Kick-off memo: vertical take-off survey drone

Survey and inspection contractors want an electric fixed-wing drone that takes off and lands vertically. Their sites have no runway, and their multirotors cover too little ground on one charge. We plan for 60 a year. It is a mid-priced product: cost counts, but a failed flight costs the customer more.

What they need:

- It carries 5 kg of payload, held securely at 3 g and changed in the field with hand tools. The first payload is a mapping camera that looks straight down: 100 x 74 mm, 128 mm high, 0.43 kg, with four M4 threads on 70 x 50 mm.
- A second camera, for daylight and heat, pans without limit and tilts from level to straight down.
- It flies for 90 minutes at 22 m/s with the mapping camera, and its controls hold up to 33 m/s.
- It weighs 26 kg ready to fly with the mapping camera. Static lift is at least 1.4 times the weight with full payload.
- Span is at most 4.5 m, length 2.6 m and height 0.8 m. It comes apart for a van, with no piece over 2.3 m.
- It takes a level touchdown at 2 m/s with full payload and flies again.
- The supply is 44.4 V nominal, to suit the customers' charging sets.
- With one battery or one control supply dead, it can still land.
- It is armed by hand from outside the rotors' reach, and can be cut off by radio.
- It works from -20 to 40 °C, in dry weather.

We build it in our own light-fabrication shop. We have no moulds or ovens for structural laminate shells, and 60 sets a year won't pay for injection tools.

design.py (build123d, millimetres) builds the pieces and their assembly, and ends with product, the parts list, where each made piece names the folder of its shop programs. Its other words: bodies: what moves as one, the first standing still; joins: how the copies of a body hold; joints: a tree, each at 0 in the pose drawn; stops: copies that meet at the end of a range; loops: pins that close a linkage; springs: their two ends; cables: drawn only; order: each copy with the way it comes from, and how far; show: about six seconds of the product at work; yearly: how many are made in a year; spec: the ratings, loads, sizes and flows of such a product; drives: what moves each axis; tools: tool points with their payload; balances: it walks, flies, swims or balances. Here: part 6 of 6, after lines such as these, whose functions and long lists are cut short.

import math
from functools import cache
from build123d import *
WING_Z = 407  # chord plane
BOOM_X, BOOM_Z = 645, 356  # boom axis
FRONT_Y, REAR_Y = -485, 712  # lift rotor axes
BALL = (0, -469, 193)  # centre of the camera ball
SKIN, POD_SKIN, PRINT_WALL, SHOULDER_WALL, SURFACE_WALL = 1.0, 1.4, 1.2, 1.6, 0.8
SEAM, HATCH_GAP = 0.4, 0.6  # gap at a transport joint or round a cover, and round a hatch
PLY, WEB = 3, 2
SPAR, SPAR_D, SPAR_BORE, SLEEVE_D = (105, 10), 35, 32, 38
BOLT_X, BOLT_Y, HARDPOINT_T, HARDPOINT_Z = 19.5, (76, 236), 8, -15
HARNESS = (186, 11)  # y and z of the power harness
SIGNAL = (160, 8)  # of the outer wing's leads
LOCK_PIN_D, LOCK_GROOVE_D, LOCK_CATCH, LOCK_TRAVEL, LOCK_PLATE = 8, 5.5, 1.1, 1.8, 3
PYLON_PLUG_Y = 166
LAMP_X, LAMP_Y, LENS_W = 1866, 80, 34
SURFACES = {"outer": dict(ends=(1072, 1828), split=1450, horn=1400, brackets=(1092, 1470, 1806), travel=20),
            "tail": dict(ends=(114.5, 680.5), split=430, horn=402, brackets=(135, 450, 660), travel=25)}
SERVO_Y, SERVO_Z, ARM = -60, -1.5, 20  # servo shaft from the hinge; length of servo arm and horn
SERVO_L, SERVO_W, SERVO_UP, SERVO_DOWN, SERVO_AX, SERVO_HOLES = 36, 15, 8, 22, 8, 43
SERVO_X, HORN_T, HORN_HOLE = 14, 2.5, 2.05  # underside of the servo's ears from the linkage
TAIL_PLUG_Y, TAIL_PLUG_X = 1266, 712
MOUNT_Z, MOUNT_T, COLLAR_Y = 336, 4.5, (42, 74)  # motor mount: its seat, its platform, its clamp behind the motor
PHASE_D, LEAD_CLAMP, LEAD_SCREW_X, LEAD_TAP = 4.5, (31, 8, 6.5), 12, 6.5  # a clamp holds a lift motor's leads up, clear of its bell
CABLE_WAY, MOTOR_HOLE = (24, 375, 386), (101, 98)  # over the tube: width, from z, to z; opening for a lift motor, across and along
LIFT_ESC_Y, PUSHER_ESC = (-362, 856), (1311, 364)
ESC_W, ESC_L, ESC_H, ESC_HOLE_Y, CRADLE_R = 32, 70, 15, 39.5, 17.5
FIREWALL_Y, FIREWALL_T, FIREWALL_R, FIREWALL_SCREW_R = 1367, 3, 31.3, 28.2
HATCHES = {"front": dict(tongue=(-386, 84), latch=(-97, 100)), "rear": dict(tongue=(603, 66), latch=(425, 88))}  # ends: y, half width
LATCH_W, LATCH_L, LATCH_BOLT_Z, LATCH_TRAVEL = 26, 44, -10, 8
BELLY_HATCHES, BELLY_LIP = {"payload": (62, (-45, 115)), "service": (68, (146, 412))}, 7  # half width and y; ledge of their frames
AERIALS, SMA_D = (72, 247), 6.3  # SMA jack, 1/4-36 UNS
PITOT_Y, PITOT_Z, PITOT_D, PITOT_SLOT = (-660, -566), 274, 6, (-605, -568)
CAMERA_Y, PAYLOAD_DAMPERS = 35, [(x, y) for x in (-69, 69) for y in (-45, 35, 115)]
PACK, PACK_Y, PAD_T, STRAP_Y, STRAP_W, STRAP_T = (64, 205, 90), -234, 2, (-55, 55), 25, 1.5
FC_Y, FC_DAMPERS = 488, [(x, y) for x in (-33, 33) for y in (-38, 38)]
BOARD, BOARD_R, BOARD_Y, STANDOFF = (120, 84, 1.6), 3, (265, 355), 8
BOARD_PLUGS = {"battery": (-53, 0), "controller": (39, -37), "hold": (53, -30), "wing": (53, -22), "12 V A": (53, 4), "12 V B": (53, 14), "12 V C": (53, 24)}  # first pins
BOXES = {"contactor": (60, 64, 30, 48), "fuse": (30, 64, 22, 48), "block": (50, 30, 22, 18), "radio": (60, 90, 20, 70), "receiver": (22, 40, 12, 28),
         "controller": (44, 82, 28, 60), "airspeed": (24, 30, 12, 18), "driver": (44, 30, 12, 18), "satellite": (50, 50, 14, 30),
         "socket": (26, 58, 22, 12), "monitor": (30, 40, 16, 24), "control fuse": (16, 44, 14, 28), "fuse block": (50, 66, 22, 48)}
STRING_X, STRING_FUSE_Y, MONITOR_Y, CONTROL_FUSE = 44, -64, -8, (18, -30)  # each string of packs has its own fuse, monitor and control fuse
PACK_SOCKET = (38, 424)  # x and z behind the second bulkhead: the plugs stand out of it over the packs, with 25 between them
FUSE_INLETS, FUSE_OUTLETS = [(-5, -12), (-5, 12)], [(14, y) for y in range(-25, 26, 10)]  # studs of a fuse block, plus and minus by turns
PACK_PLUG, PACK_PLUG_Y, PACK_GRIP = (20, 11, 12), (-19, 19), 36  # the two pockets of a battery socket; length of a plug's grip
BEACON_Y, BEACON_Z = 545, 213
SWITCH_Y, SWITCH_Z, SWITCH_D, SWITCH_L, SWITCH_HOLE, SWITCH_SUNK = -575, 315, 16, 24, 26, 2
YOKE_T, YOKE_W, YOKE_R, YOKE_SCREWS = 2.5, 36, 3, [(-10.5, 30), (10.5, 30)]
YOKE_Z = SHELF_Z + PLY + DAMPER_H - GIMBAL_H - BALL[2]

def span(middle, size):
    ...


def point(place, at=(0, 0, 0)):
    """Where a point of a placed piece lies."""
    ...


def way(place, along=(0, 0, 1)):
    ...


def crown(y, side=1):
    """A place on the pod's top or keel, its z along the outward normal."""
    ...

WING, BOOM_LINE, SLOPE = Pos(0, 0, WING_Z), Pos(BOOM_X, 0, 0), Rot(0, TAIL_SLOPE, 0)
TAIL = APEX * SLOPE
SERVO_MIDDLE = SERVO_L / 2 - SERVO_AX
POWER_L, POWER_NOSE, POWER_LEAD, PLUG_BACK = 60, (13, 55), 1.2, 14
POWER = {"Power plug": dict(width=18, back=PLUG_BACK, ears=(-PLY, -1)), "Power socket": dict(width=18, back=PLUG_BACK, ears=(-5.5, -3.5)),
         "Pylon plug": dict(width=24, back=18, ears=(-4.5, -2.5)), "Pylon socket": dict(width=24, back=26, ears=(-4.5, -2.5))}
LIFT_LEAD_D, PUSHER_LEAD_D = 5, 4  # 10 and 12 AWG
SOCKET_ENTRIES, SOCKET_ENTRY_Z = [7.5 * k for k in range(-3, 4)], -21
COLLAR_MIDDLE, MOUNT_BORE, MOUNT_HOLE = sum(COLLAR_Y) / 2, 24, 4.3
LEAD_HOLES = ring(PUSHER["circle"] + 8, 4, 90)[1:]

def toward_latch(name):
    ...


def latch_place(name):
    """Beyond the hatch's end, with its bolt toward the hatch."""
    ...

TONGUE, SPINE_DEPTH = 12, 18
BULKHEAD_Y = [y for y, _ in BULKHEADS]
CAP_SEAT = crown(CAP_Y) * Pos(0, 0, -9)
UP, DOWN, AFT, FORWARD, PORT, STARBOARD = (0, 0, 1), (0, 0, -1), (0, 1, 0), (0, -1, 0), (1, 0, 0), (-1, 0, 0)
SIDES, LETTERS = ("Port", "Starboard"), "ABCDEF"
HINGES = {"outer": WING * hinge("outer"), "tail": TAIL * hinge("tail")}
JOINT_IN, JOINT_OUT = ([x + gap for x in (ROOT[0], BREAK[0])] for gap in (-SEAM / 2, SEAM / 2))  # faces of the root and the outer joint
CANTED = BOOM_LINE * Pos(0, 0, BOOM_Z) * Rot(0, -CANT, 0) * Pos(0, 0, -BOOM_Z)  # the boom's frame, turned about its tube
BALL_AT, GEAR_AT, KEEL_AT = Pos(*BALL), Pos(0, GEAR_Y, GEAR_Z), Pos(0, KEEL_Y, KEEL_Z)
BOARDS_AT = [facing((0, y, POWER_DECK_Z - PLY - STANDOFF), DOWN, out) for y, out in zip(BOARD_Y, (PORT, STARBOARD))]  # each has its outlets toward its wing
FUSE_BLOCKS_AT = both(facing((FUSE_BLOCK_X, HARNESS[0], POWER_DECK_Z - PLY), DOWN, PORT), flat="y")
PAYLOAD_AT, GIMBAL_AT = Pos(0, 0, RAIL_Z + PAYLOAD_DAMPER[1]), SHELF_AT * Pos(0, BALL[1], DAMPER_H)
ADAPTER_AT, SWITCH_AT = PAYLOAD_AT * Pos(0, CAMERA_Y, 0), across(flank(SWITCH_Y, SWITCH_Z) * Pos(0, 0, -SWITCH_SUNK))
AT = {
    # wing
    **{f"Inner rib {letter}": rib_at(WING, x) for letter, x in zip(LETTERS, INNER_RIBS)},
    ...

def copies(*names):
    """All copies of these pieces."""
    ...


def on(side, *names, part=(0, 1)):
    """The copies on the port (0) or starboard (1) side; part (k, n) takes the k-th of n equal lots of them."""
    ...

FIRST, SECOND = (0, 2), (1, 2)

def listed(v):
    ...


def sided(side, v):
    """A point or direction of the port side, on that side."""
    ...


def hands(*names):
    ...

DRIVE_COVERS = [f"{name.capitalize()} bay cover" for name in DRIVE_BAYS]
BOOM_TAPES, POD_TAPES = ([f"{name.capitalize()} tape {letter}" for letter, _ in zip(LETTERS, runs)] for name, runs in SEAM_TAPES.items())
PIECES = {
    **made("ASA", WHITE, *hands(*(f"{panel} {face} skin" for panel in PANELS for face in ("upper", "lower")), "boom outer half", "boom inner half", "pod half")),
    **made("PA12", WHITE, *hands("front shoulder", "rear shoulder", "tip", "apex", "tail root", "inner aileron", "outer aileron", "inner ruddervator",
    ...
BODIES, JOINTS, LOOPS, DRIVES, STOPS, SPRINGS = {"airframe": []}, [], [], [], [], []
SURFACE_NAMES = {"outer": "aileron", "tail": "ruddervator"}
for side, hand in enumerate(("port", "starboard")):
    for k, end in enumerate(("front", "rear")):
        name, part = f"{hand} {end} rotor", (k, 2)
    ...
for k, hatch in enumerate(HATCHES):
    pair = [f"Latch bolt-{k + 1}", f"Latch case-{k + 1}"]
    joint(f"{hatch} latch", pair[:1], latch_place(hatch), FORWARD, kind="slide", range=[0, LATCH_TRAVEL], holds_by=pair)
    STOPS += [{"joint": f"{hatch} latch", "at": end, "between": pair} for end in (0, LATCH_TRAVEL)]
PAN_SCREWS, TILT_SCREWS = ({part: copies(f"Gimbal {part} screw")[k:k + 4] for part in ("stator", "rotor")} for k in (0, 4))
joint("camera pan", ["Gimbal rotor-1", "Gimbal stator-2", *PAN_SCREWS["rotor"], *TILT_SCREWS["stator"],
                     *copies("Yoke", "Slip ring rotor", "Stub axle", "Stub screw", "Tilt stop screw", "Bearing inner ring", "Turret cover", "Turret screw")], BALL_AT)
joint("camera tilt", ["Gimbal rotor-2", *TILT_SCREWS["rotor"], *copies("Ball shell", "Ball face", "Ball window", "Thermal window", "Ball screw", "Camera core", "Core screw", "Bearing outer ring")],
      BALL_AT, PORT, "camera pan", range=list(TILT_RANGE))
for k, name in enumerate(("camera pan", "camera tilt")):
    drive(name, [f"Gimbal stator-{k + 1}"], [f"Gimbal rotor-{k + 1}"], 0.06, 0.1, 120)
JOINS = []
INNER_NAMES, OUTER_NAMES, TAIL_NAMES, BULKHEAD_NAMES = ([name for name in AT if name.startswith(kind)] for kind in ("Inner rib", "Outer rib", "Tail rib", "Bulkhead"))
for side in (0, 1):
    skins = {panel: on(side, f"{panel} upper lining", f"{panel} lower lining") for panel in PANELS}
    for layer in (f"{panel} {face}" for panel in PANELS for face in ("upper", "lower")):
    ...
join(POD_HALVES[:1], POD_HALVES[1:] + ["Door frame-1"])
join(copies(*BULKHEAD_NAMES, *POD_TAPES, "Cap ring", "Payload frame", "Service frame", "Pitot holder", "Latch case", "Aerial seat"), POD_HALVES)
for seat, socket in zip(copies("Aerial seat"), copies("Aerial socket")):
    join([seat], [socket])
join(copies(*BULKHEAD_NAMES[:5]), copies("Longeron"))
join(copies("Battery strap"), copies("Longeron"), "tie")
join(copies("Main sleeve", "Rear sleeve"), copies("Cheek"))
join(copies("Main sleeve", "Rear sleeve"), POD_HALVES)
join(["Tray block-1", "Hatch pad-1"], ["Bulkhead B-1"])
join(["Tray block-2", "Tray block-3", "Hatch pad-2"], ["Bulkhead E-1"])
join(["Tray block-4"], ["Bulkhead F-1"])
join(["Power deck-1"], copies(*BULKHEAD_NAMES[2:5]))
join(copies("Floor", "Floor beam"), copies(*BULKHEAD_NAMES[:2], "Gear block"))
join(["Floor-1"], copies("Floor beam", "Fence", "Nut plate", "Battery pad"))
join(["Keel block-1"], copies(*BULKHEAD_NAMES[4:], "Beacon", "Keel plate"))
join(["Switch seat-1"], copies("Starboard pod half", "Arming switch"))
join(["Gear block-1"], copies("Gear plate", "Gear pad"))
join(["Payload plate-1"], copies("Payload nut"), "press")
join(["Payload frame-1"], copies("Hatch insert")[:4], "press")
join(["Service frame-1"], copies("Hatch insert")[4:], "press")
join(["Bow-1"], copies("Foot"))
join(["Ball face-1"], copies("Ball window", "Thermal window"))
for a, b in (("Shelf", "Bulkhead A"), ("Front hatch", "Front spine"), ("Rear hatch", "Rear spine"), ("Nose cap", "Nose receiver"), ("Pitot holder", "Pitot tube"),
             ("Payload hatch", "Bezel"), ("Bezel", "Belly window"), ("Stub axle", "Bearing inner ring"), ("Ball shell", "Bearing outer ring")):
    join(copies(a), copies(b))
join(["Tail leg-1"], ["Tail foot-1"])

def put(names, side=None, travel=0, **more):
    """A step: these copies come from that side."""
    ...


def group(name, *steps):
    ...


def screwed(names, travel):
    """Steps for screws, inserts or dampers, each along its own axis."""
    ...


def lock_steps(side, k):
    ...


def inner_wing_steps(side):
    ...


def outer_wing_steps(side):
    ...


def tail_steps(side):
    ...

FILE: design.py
def boom_steps(side):
    hand, out, back = SIDES[side], sided(side, PORT), sided(side, STARBOARD)
    down = sided(side, way(CANTED, DOWN))
    lifts = [group(f"{hand} lift drive {k + 1}", put(on(side, "Motor mount", part=(k, 2))),
                   put(on(side, "Lift motor base", "Lift motor stator", "Lift motor bearing", "Lift motor bell", part=(k, 2)), down, 20),
                   *screwed(on(side, "Lift motor screw", part=(k, 2)), 50), put(on(side, "Lead clamp", part=(k, 2)), down, 50),
                   *screwed(on(side, "Lead clamp screw", part=(k, 2)), 50)) for k in (0, 1)]
    return [*lifts,
            group(f"{hand} cruise drive", put(on(side, "Firewall")), put(on(side, "Grommet"), FORWARD, 10),
                  put(on(side, "Pusher base", "Pusher stator", "Pusher bearing", "Pusher bell"), AFT, 20),
                  *screwed(on(side, "Pusher screw"), 20)),
            group(f"{hand} boom half", put(on(side, "boom outer half")), put(on(side, *BOOM_TAPES), back, 20)),
            group(f"{hand} boom", put(on(side, "Boom tube")),
                  put(on(side, "Front former", "Middle former", "Saddle") + on(side, "Cradle", part=FIRST), FORWARD, 950), put(on(side, "Mount cap"), sided(side, way(CANTED)), 30),
                  put(on(side, "Rear former") + on(side, "Cradle", part=SECOND), AFT, 440), put(on(side, "tail block"), AFT, 80), put(on(side, "Tube dowel"), UP, 40),
                  put(on(side, "Signal socket", part=SECOND), sided(side, way(TAIL, STARBOARD)), 30), *screwed(on(side, "Firewall insert", "Tail insert"), 20),
                  put([f"@{hand} boom half"], out, 70), put(on(side, "boom inner half"), back, 70),
                  *(put([f"@{hand} lift drive {k}"], DOWN, 60) for k in (1, 2)), *screwed(on(side, "Mount screw"), 80),
                  put(on(side, "Speed controller"), DOWN, 60), put(on(side, *DRIVE_COVERS), DOWN, 60), *screwed(on(side, "Controller screw"), 60),
                  put([f"@{hand} cruise drive"], AFT, 60), *screwed(on(side, "Firewall screw"), 110),
                  put(on(side, "Port vent"), PORT, 40), put(on(side, "Starboard vent"), STARBOARD, 40), put(on(side, "pylon"), UP, 30),
                  put(on(side, "Pylon plug"), UP, 30), *screwed(on(side, "Pylon screw"), 20))]


def plugged(side, k, name, travel):
    """A panel is pushed home, and its pin lifts the slider of lock k."""
    return put([f"@{SIDES[side]} {name}"], sided(side, PORT), travel, aside={on(side, "Lock slider")[k]: [0, 0, LOCK_TRAVEL]})


def side_steps(side):
    """Inner wing, boom and tail half go on the pod as one."""
    hand = SIDES[side]
    apex = [] if side else [put(["Joiner pin-1"], STARBOARD, 40), *screwed(["Apex screw-1"], 30)]
    return [*inner_wing_steps(side), *boom_steps(side), *tail_steps(side), *outer_wing_steps(side),
            group(f"{hand} side", put([f"@{hand} inner wing"]), put([f"@{hand} boom"], DOWN, 60), *screwed(on(side, "Boom bolt"), 80),
                  put(on(side, "Belly cover"), DOWN, 40), *screwed(on(side, "Belly screw"), 20),
                  put([f"@{hand} tail"], sided(side, way(TAIL, STARBOARD)), 80), *screwed(on(side, "Tail screw"), 50), *apex),
            plugged(side, 0, "side", 300)]


def shoulder_steps(side):
    hand, out, back = SIDES[side], sided(side, PORT), sided(side, STARBOARD)
    return [lock_steps(side, 0),
            group(f"{hand} front shoulder", put(on(side, "front shoulder")), put([f"@{hand} lock 1"], path=[[0, 0, 9], sided(side, (-220, 0, 0))])),
            put([f"@{hand} front shoulder"], out, 230), put(on(side, "rear shoulder"), out, 230),
            put(on(side, "Power socket"), out, 30), *screwed(on(side, "Socket screw", part=FIRST), 20)]


def hatch_steps(k, name):
    """The tongue goes under the skin and the hatch swings down; its latch is then tipped in, bolt first, and bonded where the bolt bears."""
    word, on_way = name.capitalize(), toward_latch(name)
    tip = crown(HATCHES[name]["tongue"][0] - on_way * (TONGUE - 3)) * Pos(0, 0, -POD_SKIN)
    bolt = latch_place(name) * Pos(0, LATCH_L / 2 + LATCH_TRAVEL + 1, LATCH_BOLT_Z - 1.5)
    return [group(f"{name} hatch", put([f"{word} hatch-1"]), put([f"{word} spine-1"], DOWN, 60)),
            put([f"@{name} hatch"], turn={"at": listed(point(tip)), "axis": [on_way, 0, 0], "angle": 10}, path=[listed(way(tip, (0, on_way * 20, 0))), [0, 0, 90]]),
            put([f"Latch case-{k + 1}", f"Latch bolt-{k + 1}"], turn={"at": listed(point(bolt)), "axis": [on_way, 0, 0], "angle": 18},
                path=[listed(way(bolt * Rot(-18, 0, 0), (0, -12, 0))), [0, 0, 60]])]


ORDER = [
    group("ball", put(["Ball shell-1"]), put(["Gimbal stator-2", "Gimbal rotor-2"], PORT, 20), put(TILT_SCREWS["rotor"], path=[[-10, 0, 0], [0, -70, 0]]),
          put(["Camera core-1"], FORWARD, 70), *screwed(copies("Core screw"), 40), put(["Ball face-1"], FORWARD, 40), *screwed(copies("Ball screw"), 80),
          put(copies("Ball window", "Thermal window"), FORWARD, 20), put(copies("Bearing inner ring", "Bearing outer ring"), STARBOARD, 20), put(["Stub axle-1"], STARBOARD, 20)),
    group("shelf", put(["Shelf-1"]), *screwed(copies("Turret damper"), 30)),
    group("pan drive", put(["Gimbal plate-1"]), put(["Gimbal stator-1", "Gimbal rotor-1"], DOWN, 30), put(copies("Slip ring case", "Slip ring rotor"), UP, 30),
          *screwed(PAN_SCREWS["stator"], 20)),
    group("flight controller", put(["Controller plate-1"]), put(["Flight controller-1"], UP, 20), *screwed(copies("Flight controller screw"), 20)),
    group("power tray", put(["Power tray-1"]), put(copies("Distribution block", "Main fuse", "Battery monitor", "Control fuse", "Contactor"), UP, 20),
          *screwed(copies("Power screw"), 20)),
    group("avionics tray", put(["Avionics tray-1"]), put(copies("Control receiver", "Satellite receiver"), UP, 20), put(["Data radio-1"], DOWN, 20),
          *screwed(copies("Avionics screw"), 40), *screwed(copies("Controller damper"), 50), put(["@flight controller"], UP, 50)),
    group("gear block", put(["Gear block-1"]), put(copies("Gear plate"), UP, 40), put(copies("Gear pad"), DOWN, 10)),

    group("floor", put(["Floor-1"]), put(copies("Battery pad", "Fence"), UP, 20), put(copies("Nut plate"), DOWN, 20), put(["@gear block"], DOWN, 20), put(copies("Floor beam"), DOWN, 50),
          put(copies("Battery stop"), UP, 40), put(copies("Stop washer"), UP, 130), *screwed(copies("Stop screw"), 130)),
    group("keel", put(["Keel block-1"]), put(["Keel plate-1"], UP, 80)),
    group("payload plate", put(["Payload plate-1"]), *screwed(copies("Payload nut"), 10)),
    group("camera", put(["Adapter plate-1"]), put(["Mapping camera-1"], DOWN, 20), *screwed(copies("Camera screw"), 20)),
    *(group(f"{name} frame", put([f"{name.capitalize()} frame-1"]), *screwed(copies("Hatch insert")[4 * k:4 * k + 4], 20)) for k, name in enumerate(BELLY_HATCHES)),
    group("port pod half", put(["Port pod half-1"]), put(["Door frame-1", "Port scoop-1", "Port ledge-1"], STARBOARD, 130), put(copies("Aerial seat"), DOWN, 30),
          put(copies(*POD_TAPES, "Cap ring"), STARBOARD, 60), *(put([f"@{name} frame"], STARBOARD, 90) for name in BELLY_HATCHES)),
    group("starboard pod half", put(["Starboard pod half-1"]), put(["Starboard scoop-1", "Starboard ledge-1", "Switch seat-1"], PORT, 130)),
    group("nose cap", put(["Nose cap-1"]), put(["Nose receiver-1"], DOWN, 40)),
    group("payload hatch", put(["Payload hatch-1"]), put(["Bezel-1"], DOWN, 20), put(["Belly window-1"], UP, 30)),
    # the pod's frame
    put(copies("Longeron")), put(copies(*BULKHEAD_NAMES[1:4]), AFT, 560), put(["Power deck-1"], AFT, 320), put(["Bulkhead E-1"], AFT, 30),
    put(copies("Fuse block", "Standoff"), DOWN, 140), *screwed(copies("Deck screw", "Standoff screw"), 150),
    put(copies(*hands("rail")), FORWARD, 680), *screwed(copies("Payload damper"), 150), put(["@payload plate"], UP, 150),
    put(copies("Catch sleeve"), UP, 150), *screwed(copies("Catch screw", "Catch nut"), 150),
    put(["@keel"], DOWN, 80), put(["Bulkhead F-1"], AFT, 30), put(["@floor"], FORWARD, 300), put(["Bulkhead A-1"], FORWARD, 30), put(["@shelf"], FORWARD, 30),
    put(copies("Tray block", "Hatch pad"), UP, 130), put(copies("Airspeed sensor", "Gimbal driver"), FORWARD, 200), *screwed(copies("Driver screw"), 20),
    put(copies("Cheek"), UP, 150), *screwed(copies("Cheek bolt", "Cheek nut"), 50), put(copies("Main sleeve", "Rear sleeve"), PORT, 420),
    put(copies("Battery socket"), AFT, 30), *screwed(copies("Battery socket screw"), 20),
    # its skin and fittings
    put(["@port pod half"], PORT, 290), put(["@starboard pod half"], STARBOARD, 290), *shoulder_steps(0), *shoulder_steps(1),
    put(["@nose cap"], UP, 110), put(["Pitot holder-1"], DOWN, 160), put(["Pitot tube-1"], FORWARD, 120), put(["Beacon-1"], DOWN, 90), put(["Arming switch-1"], way(SWITCH_AT), 240),
    put(["Door-1"], PORT, 200), put(["Lid-1"], PORT, 200), *screwed(copies("Door screw", "Lid screw", "Cap screw"), 200), *screwed(copies("Aerial socket"), 30),
    # what is serviced goes in through the hatches
    put(["@pan drive"], path=[[0, 0, 78], [0, 235, 0], [0, 0, 130]]), put(["Yoke-1"], DOWN, 110), *screwed(PAN_SCREWS["rotor"], 110),
    put(["@ball"], DOWN, 80), *screwed(TILT_SCREWS["stator"] + copies("Stub screw", "Tilt stop screw"), 70),
    *(put([f"Turret cover-{k + 1}"], path=[sided(k, (1.7, 0, 0)), [0, 0, -140]]) for k in (0, 1)), *screwed(copies("Turret screw"), 130),
    put(["@power tray"], path=[[0, -247, 0], [0, 0, 160]]), put(["@avionics tray"], UP, 140), *screwed(copies("Tray screw"), 140),
    put(["Converter board-1"], DOWN, 140), put(["Converter board-2"], path=[[0, 0, -50], [0, -80, 0], [0, 0, -90]]), *screwed(copies("Board screw"), 140),
    put(["@camera"], DOWN, 170), *screwed(copies("Adapter screw"), 170),
    put(["@payload hatch"], DOWN, 40), put(["Service hatch-1"], DOWN, 40), *screwed(copies("Hatch screw"), 40),
    put(["Bow-1", "Tail leg-1"], DOWN, 80), *screwed(copies("Leg screw", "Keel screw"), 220),
    *(put([foot], way(place, PORT), 40) for foot, place in zip(copies("Foot", "Tail foot"), AT["Foot"] + AT["Tail foot"])),
    # the packs weigh the pod down for the wings, booms and tail; then plugs, hatches and propellers
    *(put([pack], UP, 260) for pack in copies("Battery pack")), put(copies("Battery strap"), in_place="threaded"),
    *side_steps(0), *side_steps(1), *screwed(["Apex screw-2"], 30), *(plugged(side, 1, "outer wing", 290) for side in (0, 1)), put(copies("Battery plug"), path=[[0, -20, 0], [0, 0, 80]]),
    *(step for k, name in enumerate(HATCHES) for step in hatch_steps(k, name)),
    *screwed(copies("Clockwise propeller", "Anticlockwise propeller"), 30), *screwed(copies("Clamp plate"), 30), *screwed(copies("Propeller screw"), 40),
    put(copies(*hands("pusher propeller")), AFT, 50), put(copies("Pusher washer"), AFT, 30), put(copies("Pusher nut"), AFT, 30),
]

# ---------------------------------------------------------------- electrics
# 44.4 V, 153 A in the hover at 36.2 kg and 370 A for seconds. The two packs of each side plug into one anti-spark socket, which links them in series; pulling
#   the plugs isolates the aircraft. Each string has its own 200 A fuse, its own monitor and 8 AWG leads, and can carry the hover alone; the strings meet at the contactor
#   and the minus block. From there a 6 AWG pair runs to each side's fuse block.
# A monitor sends its string's volts and current, and both packs' cell volts and temperatures from the plugs' signal pins, to the flight controller on CAN.
#   That won't close the contactor if the strings differ by 0.5 V, and it turns for home on a low, hot or dead string.
# Each speed controller has its own fuse and its own pair through the root and pylon plugs: 80 A and 10 AWG for a lift motor (38 A in the hover, limited to
#   77 A), 40 A and 12 AWG for a pusher (limited to 32 A). Each motor has three phase leads; none has a sensor or brake.
# Two like converter boards are fed ahead of the main fuses, each from its own string through a 5 A fuse, so that the controls outlive any fault of the drives.
#   Only the three 12 V plugs of a board are alike. Board 1 serves the port side, and board 2 the starboard side.
# 7.4 V, 2.8 A, twice a board: one converter for each servo (2.5 A at stall), which has its own position sensor.
# 5 V, 1 A, both boards: the flight controller's two inlets; it feeds the control receiver, both satellite receivers, both monitors and the airspeed sensor.
#   Through a diode and a resettable fuse either board also holds the contactor's input (20 mA).
# 12 V, 2.9 A, with a resettable fuse in each branch; nothing that flies the aircraft hangs on it. Board 1, 2.2 A: gimbal driver (pan and tilt motors with
#   their encoders, 1 A each at stall), beacon and port lamp. Board 2, 2 A: radio (0.85 A), mapping camera (0.67 A on a 1.5 A fuse), camera core
#   (0.42 A on 1.1 A) and starboard lamp.
# The flight controller's outputs reach the six speed controllers and four servos through the grey harness and the plugs' small poles. Its other lines go to
#   the gimbal driver, the mapping camera's trigger, the radio and the contactor. The turret's video goes through the slip ring to the radio.
# Grey cables are sheathed harnesses of several cores, each with its return.
# Stop: the arming switch and the flight controller's remote cut lie in series with the contactor's input; either takes the supply off all six motors.
# The power tray's trunks and feeds are undone through the service hatch; the sockets' leads are long enough to undo with it drawn out by 40.
# Motors, controllers, servos and the avionics have keyed plugs in their leads, and slack to draw them out; these are left undrawn
# The aerials are screwed onto their sockets in the field. Hatches and covers have no gaskets, and the drive bays are open to the air: it isn't flown in rain.
CABLES = []
RED, EARTH, GREY, PHASE = "red rubber", "black rubber", "grey rubber", "blue rubber"


def cable(d, finish, *corners, body="airframe", sides=(0,)):
    """A cable along these corners, which are rounded to 3.5 of its diameters where there is room."""
    for side in sides:
        at = [Vector(*sided(side, corner)) for corner in corners]
        runs = [b - a for a, b in zip(at, at[1:])]
        wanted = [0, *(3.5 * d * math.tan(math.radians(a.get_angle(b)) / 2) + d / 2 for a, b in zip(runs, runs[1:])), 0]
        shares = [min(1, 0.98 * run.length / (a + b + 1e-6)) for run, a, b in zip(runs, wanted, wanted[1:])]
        through = [(at[0], runs[0])]
        for k in range(1, len(runs)):
            back = wanted[k] * min(shares[k - 1:k + 1])
            through += [(at[k] - runs[k - 1].normalized() * back, runs[k - 1]), (at[k] + runs[k].normalized() * back, runs[k])]
        CABLES.append({"d": d, "finish": finish, "through": [[body, listed(p), listed(run.normalized())] for p, run in [*through, (at[-1], runs[-1])]]})


def in_wing(*corners):
    return [point(WING, corner) for corner in corners]


def in_boom(*corners):
    return [point(BOOM_LINE, corner) for corner in corners]


def in_ball(*corners):
    return [point(BALL_AT, corner) for corner in corners]


def from_board(k, name, pin=2, drop=24):
    """The first two corners of a lead that hangs from a board's plug, so far along its pins."""
    x, y = BOARD_PLUGS[name]
    x, y = (x + pin, y) if name == "controller" else (x, y + pin)
    return [point(BOARDS_AT[k], (x, y, BOARD[2] + z)) for z in (0, drop)]


def lane(side, k):
    """The k-th lead of the bundle that runs forward on one side, through the bulkheads' windows and past the packs."""
    x, z = 70 + 3 * (k % 2), 292 + 3 * (k // 2)
    return [sided(side, at) for at in ((x, 235, z), (x, 120, z), (x, -108, z), (x + 9, -135, z), (x + 9, -330, z), (x - 18, -370, z + 12))]


def from_controller(x, side, k):
    """From the flight controller's front socket down into a lane."""
    lead = lane(side, k)
    return [(x, FC_FRONT, FC_Z), (x, 424, FC_Z), (lead[0][0], 385, 366), (lead[0][0], 330, lead[0][2]), *lead]


BOTH, SOCKET_BACK, WING_LEAD_Z = (0, 1), JOINT_IN[0] - PLUG_BACK, WING_Z + HARNESS[1]
(FC_FRONT, FC_REAR), FC_Z, RADIO_Z, NOSE_Y = span(FC_Y, BOXES["controller"][1] - 4), 371, 344.5, BULKHEAD_Y[0] - 7
DRIVE_LEADS = list(zip([LIFT_LEAD_D] * 4 + [PUSHER_LEAD_D] * 2, (RED, EARTH) * 3, (161, 168, 175, 182, 188, 193)))  # front, rear, pusher: size, colour, y at the root plug
SIGNAL_Y, SUPPLY_Y = 200, 207
# packs, sockets, fuses, contactor and fuse blocks
(SOCKET_X, SOCKET_Z), SOCKET_FACE = PACK_SOCKET, BULKHEAD_Y[1] + PLY / 2
GRIP_END, SOCKET_REAR = SOCKET_FACE - PACK_GRIP, SOCKET_FACE + BOXES["socket"][2]
FUSE_STUDS, MONITOR_STUDS, CONTROL_STUDS = (span(y, BOXES[kind][1] - 20) for kind, y in (("fuse", STRING_FUSE_Y), ("monitor", MONITOR_Y), ("control fuse", CONTROL_FUSE[1])))
for plug, rise, start, z in zip(PACK_PLUG_Y, (77, 70), (-268, -232), (372, 290)):
    for d, finish, y, high in ((6, RED, start, 6), (2.5, GREY, start + 7, 0), (6, EARTH, start + 14, -6)):
        x, top = SOCKET_X + plug, SOCKET_Z + high
        cable(d, finish, (PACK[0], y, z), (rise, y, z + 16), (rise, y, top), (x, GRIP_END - 30, top), (x, GRIP_END, top), sides=BOTH)
cable(6, EARTH, (22, SOCKET_REAR, SOCKET_Z), (22, -44, SOCKET_Z), (18, -44, 400), (16, -82, 400), (16, -82, 381), sides=BOTH)
cable(6, RED, (54, SOCKET_REAR, SOCKET_Z), (54, -44, SOCKET_Z), (48, -44, 398), (STRING_X, FUSE_STUDS[0], 398), (STRING_X, FUSE_STUDS[0], 381), sides=BOTH)
cable(6, RED, (STRING_X, FUSE_STUDS[1], 381), (STRING_X, MONITOR_STUDS[0], 375), sides=BOTH)
cable(6, RED, (STRING_X, MONITOR_STUDS[1], 375), (28, 15, 389), (3, 34, 389), sides=BOTH)
cable(2.5, GREY, (63, SOCKET_REAR, SOCKET_Z), (63, -64, SOCKET_Z), (63, -64, 364), (63, MONITOR_Y - 22, 364), (STRING_X + 15, MONITOR_Y - 10, 362), sides=BOTH)
cable(2.5, GREY, (STRING_X + 15, MONITOR_Y + 10, 357), (63, MONITOR_Y + 22, 357), (62, 150, 357), (58, 400, 364), (17, 424, FC_Z), (12, FC_FRONT, FC_Z - 2), sides=BOTH)
(PLUS_STUD, MINUS_STUD) = sorted((point(FUSE_BLOCKS_AT[0], (*at, BOXES["fuse block"][2] + 10)) for at in FUSE_INLETS), key=lambda at: at.Y)
cable(8, RED, (4.5, 78, 387), (4.5, PLUS_STUD.Y, 387), (4.5, PLUS_STUD.Y, PLUS_STUD.Z), PLUS_STUD, sides=BOTH)
cable(8, EARTH, (3, -82, 379), (16, -58, 389), (42, -10, 395), (42, 70, 390), (16, 140, 386), (4.5, MINUS_STUD.Y, 386), (4.5, MINUS_STUD.Y, MINUS_STUD.Z), MINUS_STUD, sides=BOTH)
for (d, finish, y), (x, stud) in zip(DRIVE_LEADS, FUSE_OUTLETS):
    start = point(FUSE_BLOCKS_AT[0], (x, -stud, BOXES["fuse block"][2] + 4))
    cable(d, finish, start, (106, start.Y, start.Z), (106, y, WING_LEAD_Z), (SOCKET_BACK, y, WING_LEAD_Z), sides=BOTH)
# converter boards
cable(2.5, RED, (STRING_X, FUSE_STUDS[0], 380), (28, -62, 378), (CONTROL_FUSE[0], CONTROL_STUDS[0], 372), sides=BOTH)
for k, x in enumerate((-1, 1)):
    cable(2.5, RED, (CONTROL_FUSE[0] * x, CONTROL_STUDS[1], 372), (CONTROL_FUSE[0] * x, 10, 372), (48 * x, 28, 369), (52 * x, 145, 360),
          (9 * x, 212, 352), (9 * x, 212, 268), *from_board(k, "battery", 5, 30)[::-1])
    cable(2.5, EARTH, sided(x < 0, MINUS_STUD), (36 * x, 225, 268), *from_board(k, "battery", 0, 30)[::-1])
    cable(4, GREY, *from_board(k, "wing", 10, 32), *(sided(k, at) for at in ((62, 250, 269), (104, 222, 274), (106, SUPPLY_Y, WING_LEAD_Z), (SOCKET_BACK, SUPPLY_Y, WING_LEAD_Z))))
    cable(2.5, GREY, *from_board(k, "controller", 4), *(sided(k, at) for at in ((79, 345, 278), (79, 402, FC_Z), (12, 420, FC_Z), (12, FC_FRONT, FC_Z))))
    cable(2, RED, *from_board(k, "hold", 1), (-68, 270, 278), *lane(1, 2 + k), (-48, -470, 314), *(point(SWITCH_AT, (0, -3, -SWITCH_L - z)) for z in (24, 0)))
cable(2, RED, *(point(SWITCH_AT, (0, 3, -SWITCH_L - z)) for z in (0, 24)), (-48, -470, 318), *lane(1, 6)[:2:-1], (-69, -118, 360), (-68, -60, 361),
      (-68, 56, 361), (-30, 56, 361))
cable(2, GREY, *from_board(0, "12 V B"), (40, 300, 268), (30, 430, 272), (30, BEACON_Y - 20, 306), (0, BEACON_Y, 306), (0, BEACON_Y, BEACON_Z + 10))
cable(2.5, GREY, *from_board(1, "12 V A"), (-58, 420, 278), (-66, 470, 300), (-66, 478, RADIO_Z), (-43, 478, RADIO_Z))
cable(2.5, GREY, *from_board(1, "12 V B"), (-73, 320, 290), *lane(1, 5)[:2], (-30, 95, 300), (-30, CAMERA_Y + 37, 300))
# avionics
cable(4, GREY, (8, FC_FRONT, FC_Z), (8, 405, FC_Z), (50, 290, 385), (54, SIGNAL_Y, 412), (100, SIGNAL_Y, 416), (SOCKET_BACK, SIGNAL_Y, WING_LEAD_Z), sides=BOTH)
cable(2.5, GREY, (0, FC_FRONT, FC_Z), (0, 300, FC_Z), (26, 220, FC_Z), (26, 130, 362), (22, 88, 360))
cable(2.5, GREY, *from_controller(4.5, 0, 3)[:6], (30, 95, 300), (30, CAMERA_Y + 37, 300))
cable(3, GREY, (10, FC_REAR, FC_Z), (10, 544, FC_Z), (68, 544, FC_Z), (68, 496, RADIO_Z), (43, 496, RADIO_Z))
cable(2.5, GREY, (4, FC_REAR, FC_Z), (4, 560, 358.5), (20, 560, 358.5))
cable(2.5, GREY, (-3, FC_REAR, FC_Z), (-1, 562, 360), (-12.5, 574.3, 360))
for start, y in zip((490, 498), AERIALS):
    lead = [(-55, 132, 396), (-55, 80, 394), (-30, y, 428), (0, y, 428)] if y < SPAR[0] else [(0, 236, 399), (0, 232, 426)]
    cable(2, EARTH, (-43, start, RADIO_Z), (-66, start, RADIO_Z), (-66, start, 384), (-50, 425, 384), (-30, 270, 396), *lead, point(crown(y), (0, 0, -12)))
# nose
cable(2.5, GREY, *from_controller(-4.5, 1, 0), (-52, NOSE_Y, 310), (-68, NOSE_Y, 310))
cable(2.5, GREY, *from_controller(-2, 1, 1), (-50, -470, 350), point(CAP_SEAT, (-12, 22, -9)))
for x in (-1.6, 1.6):
    cable(2.5, "clear", (x, PITOT_Y[1], PITOT_Z), (x, -561, PITOT_Z), (2 * x, -545, 285), (2 * x - 60, -510, 292), (2 * x - 78, -425, 312), (2 * x - 78, BULKHEAD_Y[0] - 13.5, 312))
# turret: supply and commands to the driver, its two motors, and the core's supply and video
cable(2.5, GREY, *from_board(0, "12 V A"), (62, 250, 277), *lane(0, 0), (52, NOSE_Y, 304), (68, NOSE_Y, 304))
cable(2.5, GREY, *from_controller(2, 0, 1), (55, NOSE_Y, 309), (68, NOSE_Y, 309))
cable(2.5, GREY, (68, NOSE_Y, 300), (48, NOSE_Y - 3, 296), (22, -412, 283.5), (10, BALL[1] + 17.5, 285.5))
cable(3, GREY, (68, NOSE_Y, 320), (45, NOSE_Y, 320), (0, BALL[1] + 3, 316), (0, BALL[1] + 3, 296))
for pin, finish in ((0, RED), (4, EARTH)):
    lead = [(-70, 330, 288), *lane(1, 4), (-3, BALL[1] - 2, 316)]
    cable(1.4, finish, *from_board(1, "12 V C", pin), *(Vector(at) + Vector(0, pin / 2, pin / 3) for at in lead), (-3, BALL[1] - 2 + pin / 2, 296))
cable(2.5, GREY, (43, 478, RADIO_Z), (66, 478, RADIO_Z), (66, 462, 296), (70, 400, 295), *lane(0, 2), (3, BALL[1] - 1, 316), (3, BALL[1] - 1, 296))
cable(2, GREY, *in_ball((0, 0, YOKE_Z - YOKE_T), (0, 0, 68), (36, 0, 68), (42.5, 8, 52), (42.5, 6, 19)), body="camera pan")
cable(2, GREY, *in_ball((0, 0, YOKE_Z - YOKE_T), (0, 0, 68), (-38, 0, 68), (-42, 0, 42), (-49.5, 0, 22), (-49.5, 0, -1.8), (-38, 0, -1), (-24, 0, 0)), body="camera pan")
CABLES[-1]["through"].append(["camera tilt", listed(point(BALL_AT, (-14, 0, 0))), list(PORT)])
# wings
for (d, finish, y), entry in zip([*DRIVE_LEADS, (4, GREY, SIGNAL_Y)], SOCKET_ENTRIES):
    end = PYLON_PLUG_Y + entry, HARDPOINT_Z - SOCKET_ENTRY_Z
    cable(d, finish, *in_wing((JOINT_OUT[0] + PLUG_BACK, y, HARNESS[1]), (440, y - 5, 10), (570, *end), (BOOM_X - POWER["Pylon socket"]["width"] / 2, *end)), sides=BOTH)
cable(3, GREY, *in_wing((JOINT_OUT[0] + PLUG_BACK, SUPPLY_Y, HARNESS[1]), (440, 210, 10), (700, 213, 8), (830, *SIGNAL), (JOINT_IN[1] - PLUG_BACK, *SIGNAL)), sides=BOTH)
for panel, lead in (("outer", in_wing((JOINT_OUT[1] + PLUG_BACK, *SIGNAL), (1460, 158, 8), (1478, 182, 5))),
                    ("tail", [point(TAIL, (x, TAIL_PLUG_Y + y, 0)) for x, y in ((TAIL_PLUG_X - SEAM - PLUG_BACK, 0), (640, 0), (550, 8))])):
    corners = [*lead, *(point(HINGES[panel], (x, SERVO_Y + SERVO_MIDDLE, SERVO_Z)) for x in (70, SERVO_X + SERVO_DOWN))]
    for y, finish in ((-1.3, EARTH), (0, RED), (1.3, "white rubber")):
        cable(1.3, finish, *(corner + Vector(0, y, 0) for corner in corners), sides=BOTH)
cable(2, GREY, *in_wing((JOINT_OUT[1] + PLUG_BACK, SIGNAL[0] - 2, SIGNAL[1]), (1100, 150, 8), (1680, 150, 7), (1850, 150, 6), (LAMP_X, 112, 3), (LAMP_X, LAMP_Y + 10, 2)), sides=BOTH)
# booms
LANE_Z, PLUG_ENDS = sum(CABLE_WAY[1:]) / 2, span(PYLON_PLUG_Y, POWER_L)
for x, finish in ((1, RED), (-1, EARTH)):
    for end, y in zip((-1, 1), LIFT_ESC_Y):
        start = PLUG_ENDS[end > 0]
        cable(LIFT_LEAD_D, finish, *in_boom((7 * x, start, LANE_Z), (7 * x, y - end * 64, LANE_Z), (20.5 * x, y - end * 30, 369),
                                  (20.5 * x, y - end * 10, 343), (21 * x, y + end * 8, 333), (ESC_W / 2 * x, y + end * 18, 331)), sides=BOTH)
    cable(PUSHER_LEAD_D, finish, *in_boom((2.3 * x, PLUG_ENDS[1], 377.5), (2.3 * x, 1010, 377.5), (19.5 * x, 1080, 367), (20 * x, 1130, 350), (17 * x, 1165, 339),
                              (17 * x, 1252, 339), (11 * x, PUSHER_ESC[0] - ESC_L / 2, 354)), sides=BOTH)
for end, y in zip((-1, 1), LIFT_ESC_Y):
    cable(2, GREY, *in_boom((10, PLUG_ENDS[end > 0], 384), (10, PLUG_ENDS[end > 0] + end * 12, 384), (0, PLUG_ENDS[end > 0] + end * 28, 384), (0, y - end * 58, 383),
                             (19, y - end * 8, 368), (19, y + end * 12, 345), (20, y + end * 24, 335), (ESC_W / 2, y + end * 30, 333)), sides=BOTH)
    motor = FRONT_Y if end < 0 else REAR_Y
    for k, (start, x) in enumerate(((-10.5, -6.4), (-6, -1.9), (6, 6)), -1):
        lead = (start, y - ESC_L / 2), (start, y - ESC_HOLE_Y - 2), (x, motor + COLLAR_MIDDLE + 6), (x, motor + 48), (k * PHASE_D, motor + 34), (k * PHASE_D, motor + 22)
        cable(PHASE_D, PHASE, *(point(CANTED if n > 1 else BOOM_LINE, (*at, MOUNT_Z - PHASE_D / 2)) for n, at in enumerate(lead)), sides=BOTH)
TO_TAIL = in_boom((-10, PLUG_ENDS[1], 384), (-10, PLUG_ENDS[1] + 12, 384), (0, PLUG_ENDS[1] + 28, 384), (0, 900, 383), (0, 1010, 381), (22.5, 1086, 367), (23, 1134, 350), (19.3, 1165, 341.3), (19.3, 1254, 341.3))
cable(2, GREY, *TO_TAIL, *in_boom((14, PUSHER_ESC[0] - ESC_L / 2, 358)), sides=BOTH)
cable(2.5, GREY, *TO_TAIL, *(point(TAIL, (x, TAIL_PLUG_Y - 1, 0)) for x in (752, TAIL_PLUG_X + PLUG_BACK)), sides=BOTH)
for (x, z), start in zip(LEAD_HOLES, ((-13, 0), (13.5, -4.5), (13, 1))):
    cable(PHASE_D, PHASE, *in_boom((start[0], PUSHER_ESC[0] + ESC_L / 2, BOOM_Z + start[1]), (x, FIREWALL_Y - 5, BOOM_Z + z), (x, FIREWALL_Y + FIREWALL_T + 8.5, BOOM_Z + z)), sides=BOTH)

def rotors(turns):
    return {f"{hand} {end} rotor": 360 * turns * (1 if (side + k) % 2 == 0 else -1) for side, hand in enumerate(("port", "starboard")) for k, end in enumerate(("front", "rear"))}


def pushers(turns):
    return {"port pusher": 360 * turns, "starboard pusher": -360 * turns}


def controls(roll, pitch):
    return {"port aileron servo": roll, "starboard aileron servo": -roll, "port ruddervator servo": pitch, "starboard ruddervator servo": pitch}


SHOW = [{"light": True, "move": controls(20, 25), "seconds": 0.6},
        {"move": controls(-20, -25), "seconds": 0.8},
        {"move": {**controls(0, 0), **rotors(4), "camera tilt": 100}, "seconds": 1.6, "steady": True},
        {"move": {**rotors(7), **pushers(3), **controls(0, -12), "camera tilt": 40}, "seconds": 1.2, "steady": True},
        {"move": {**pushers(7), **controls(15, 8), "camera pan": 180}, "seconds": 1.5, "steady": True},
        {"move": {**pushers(11), **controls(0, 0), "camera pan": 360, "camera tilt": 0}, "seconds": 1.5, "steady": True}]

product = {
    "name": "Twin-boom VTOL survey aircraft",
    "yearly": 60,
    "pieces": PIECES,
    "bodies": BODIES,
    "joins": JOINS,
    "joints": JOINTS,
    "stops": STOPS,
    "loops": LOOPS,
    "springs": SPRINGS,
    "drives": DRIVES,
    "tools": [{"on": "Payload plate-1", "at": listed(point(PAYLOAD_AT, (0, CAMERA_Y, 0))), "payload_kg": 5}],
    "balances": True,
    "cables": CABLES,
    "order": ORDER,
    "show": SHOW,
    "spec": {"grams": 26000, "size": [4000, 2300, 720], "volts": 44.4,
             # the payload at 3 g, each rotor's full thrust, and the air's load on the control surfaces at 33 m/s
             "loads": [{"on": "Payload plate-1", "newtons": 147}, *({"on": mount, "newtons": 141, "way": listed(way(at, DOWN))}
                                                                   for mount, at in zip(copies("Lift motor base"), AT["Lift motor base"]))],
             "work": [{"drive": f"port {word} servo", "by": "motor", "out": f"port {word}", "travel": 2 * SURFACES[panel]["travel"], "newtons": moment, "rated": 600}
                      for (panel, word), moment in zip(SURFACE_NAMES.items(), (380, 230))]},
}
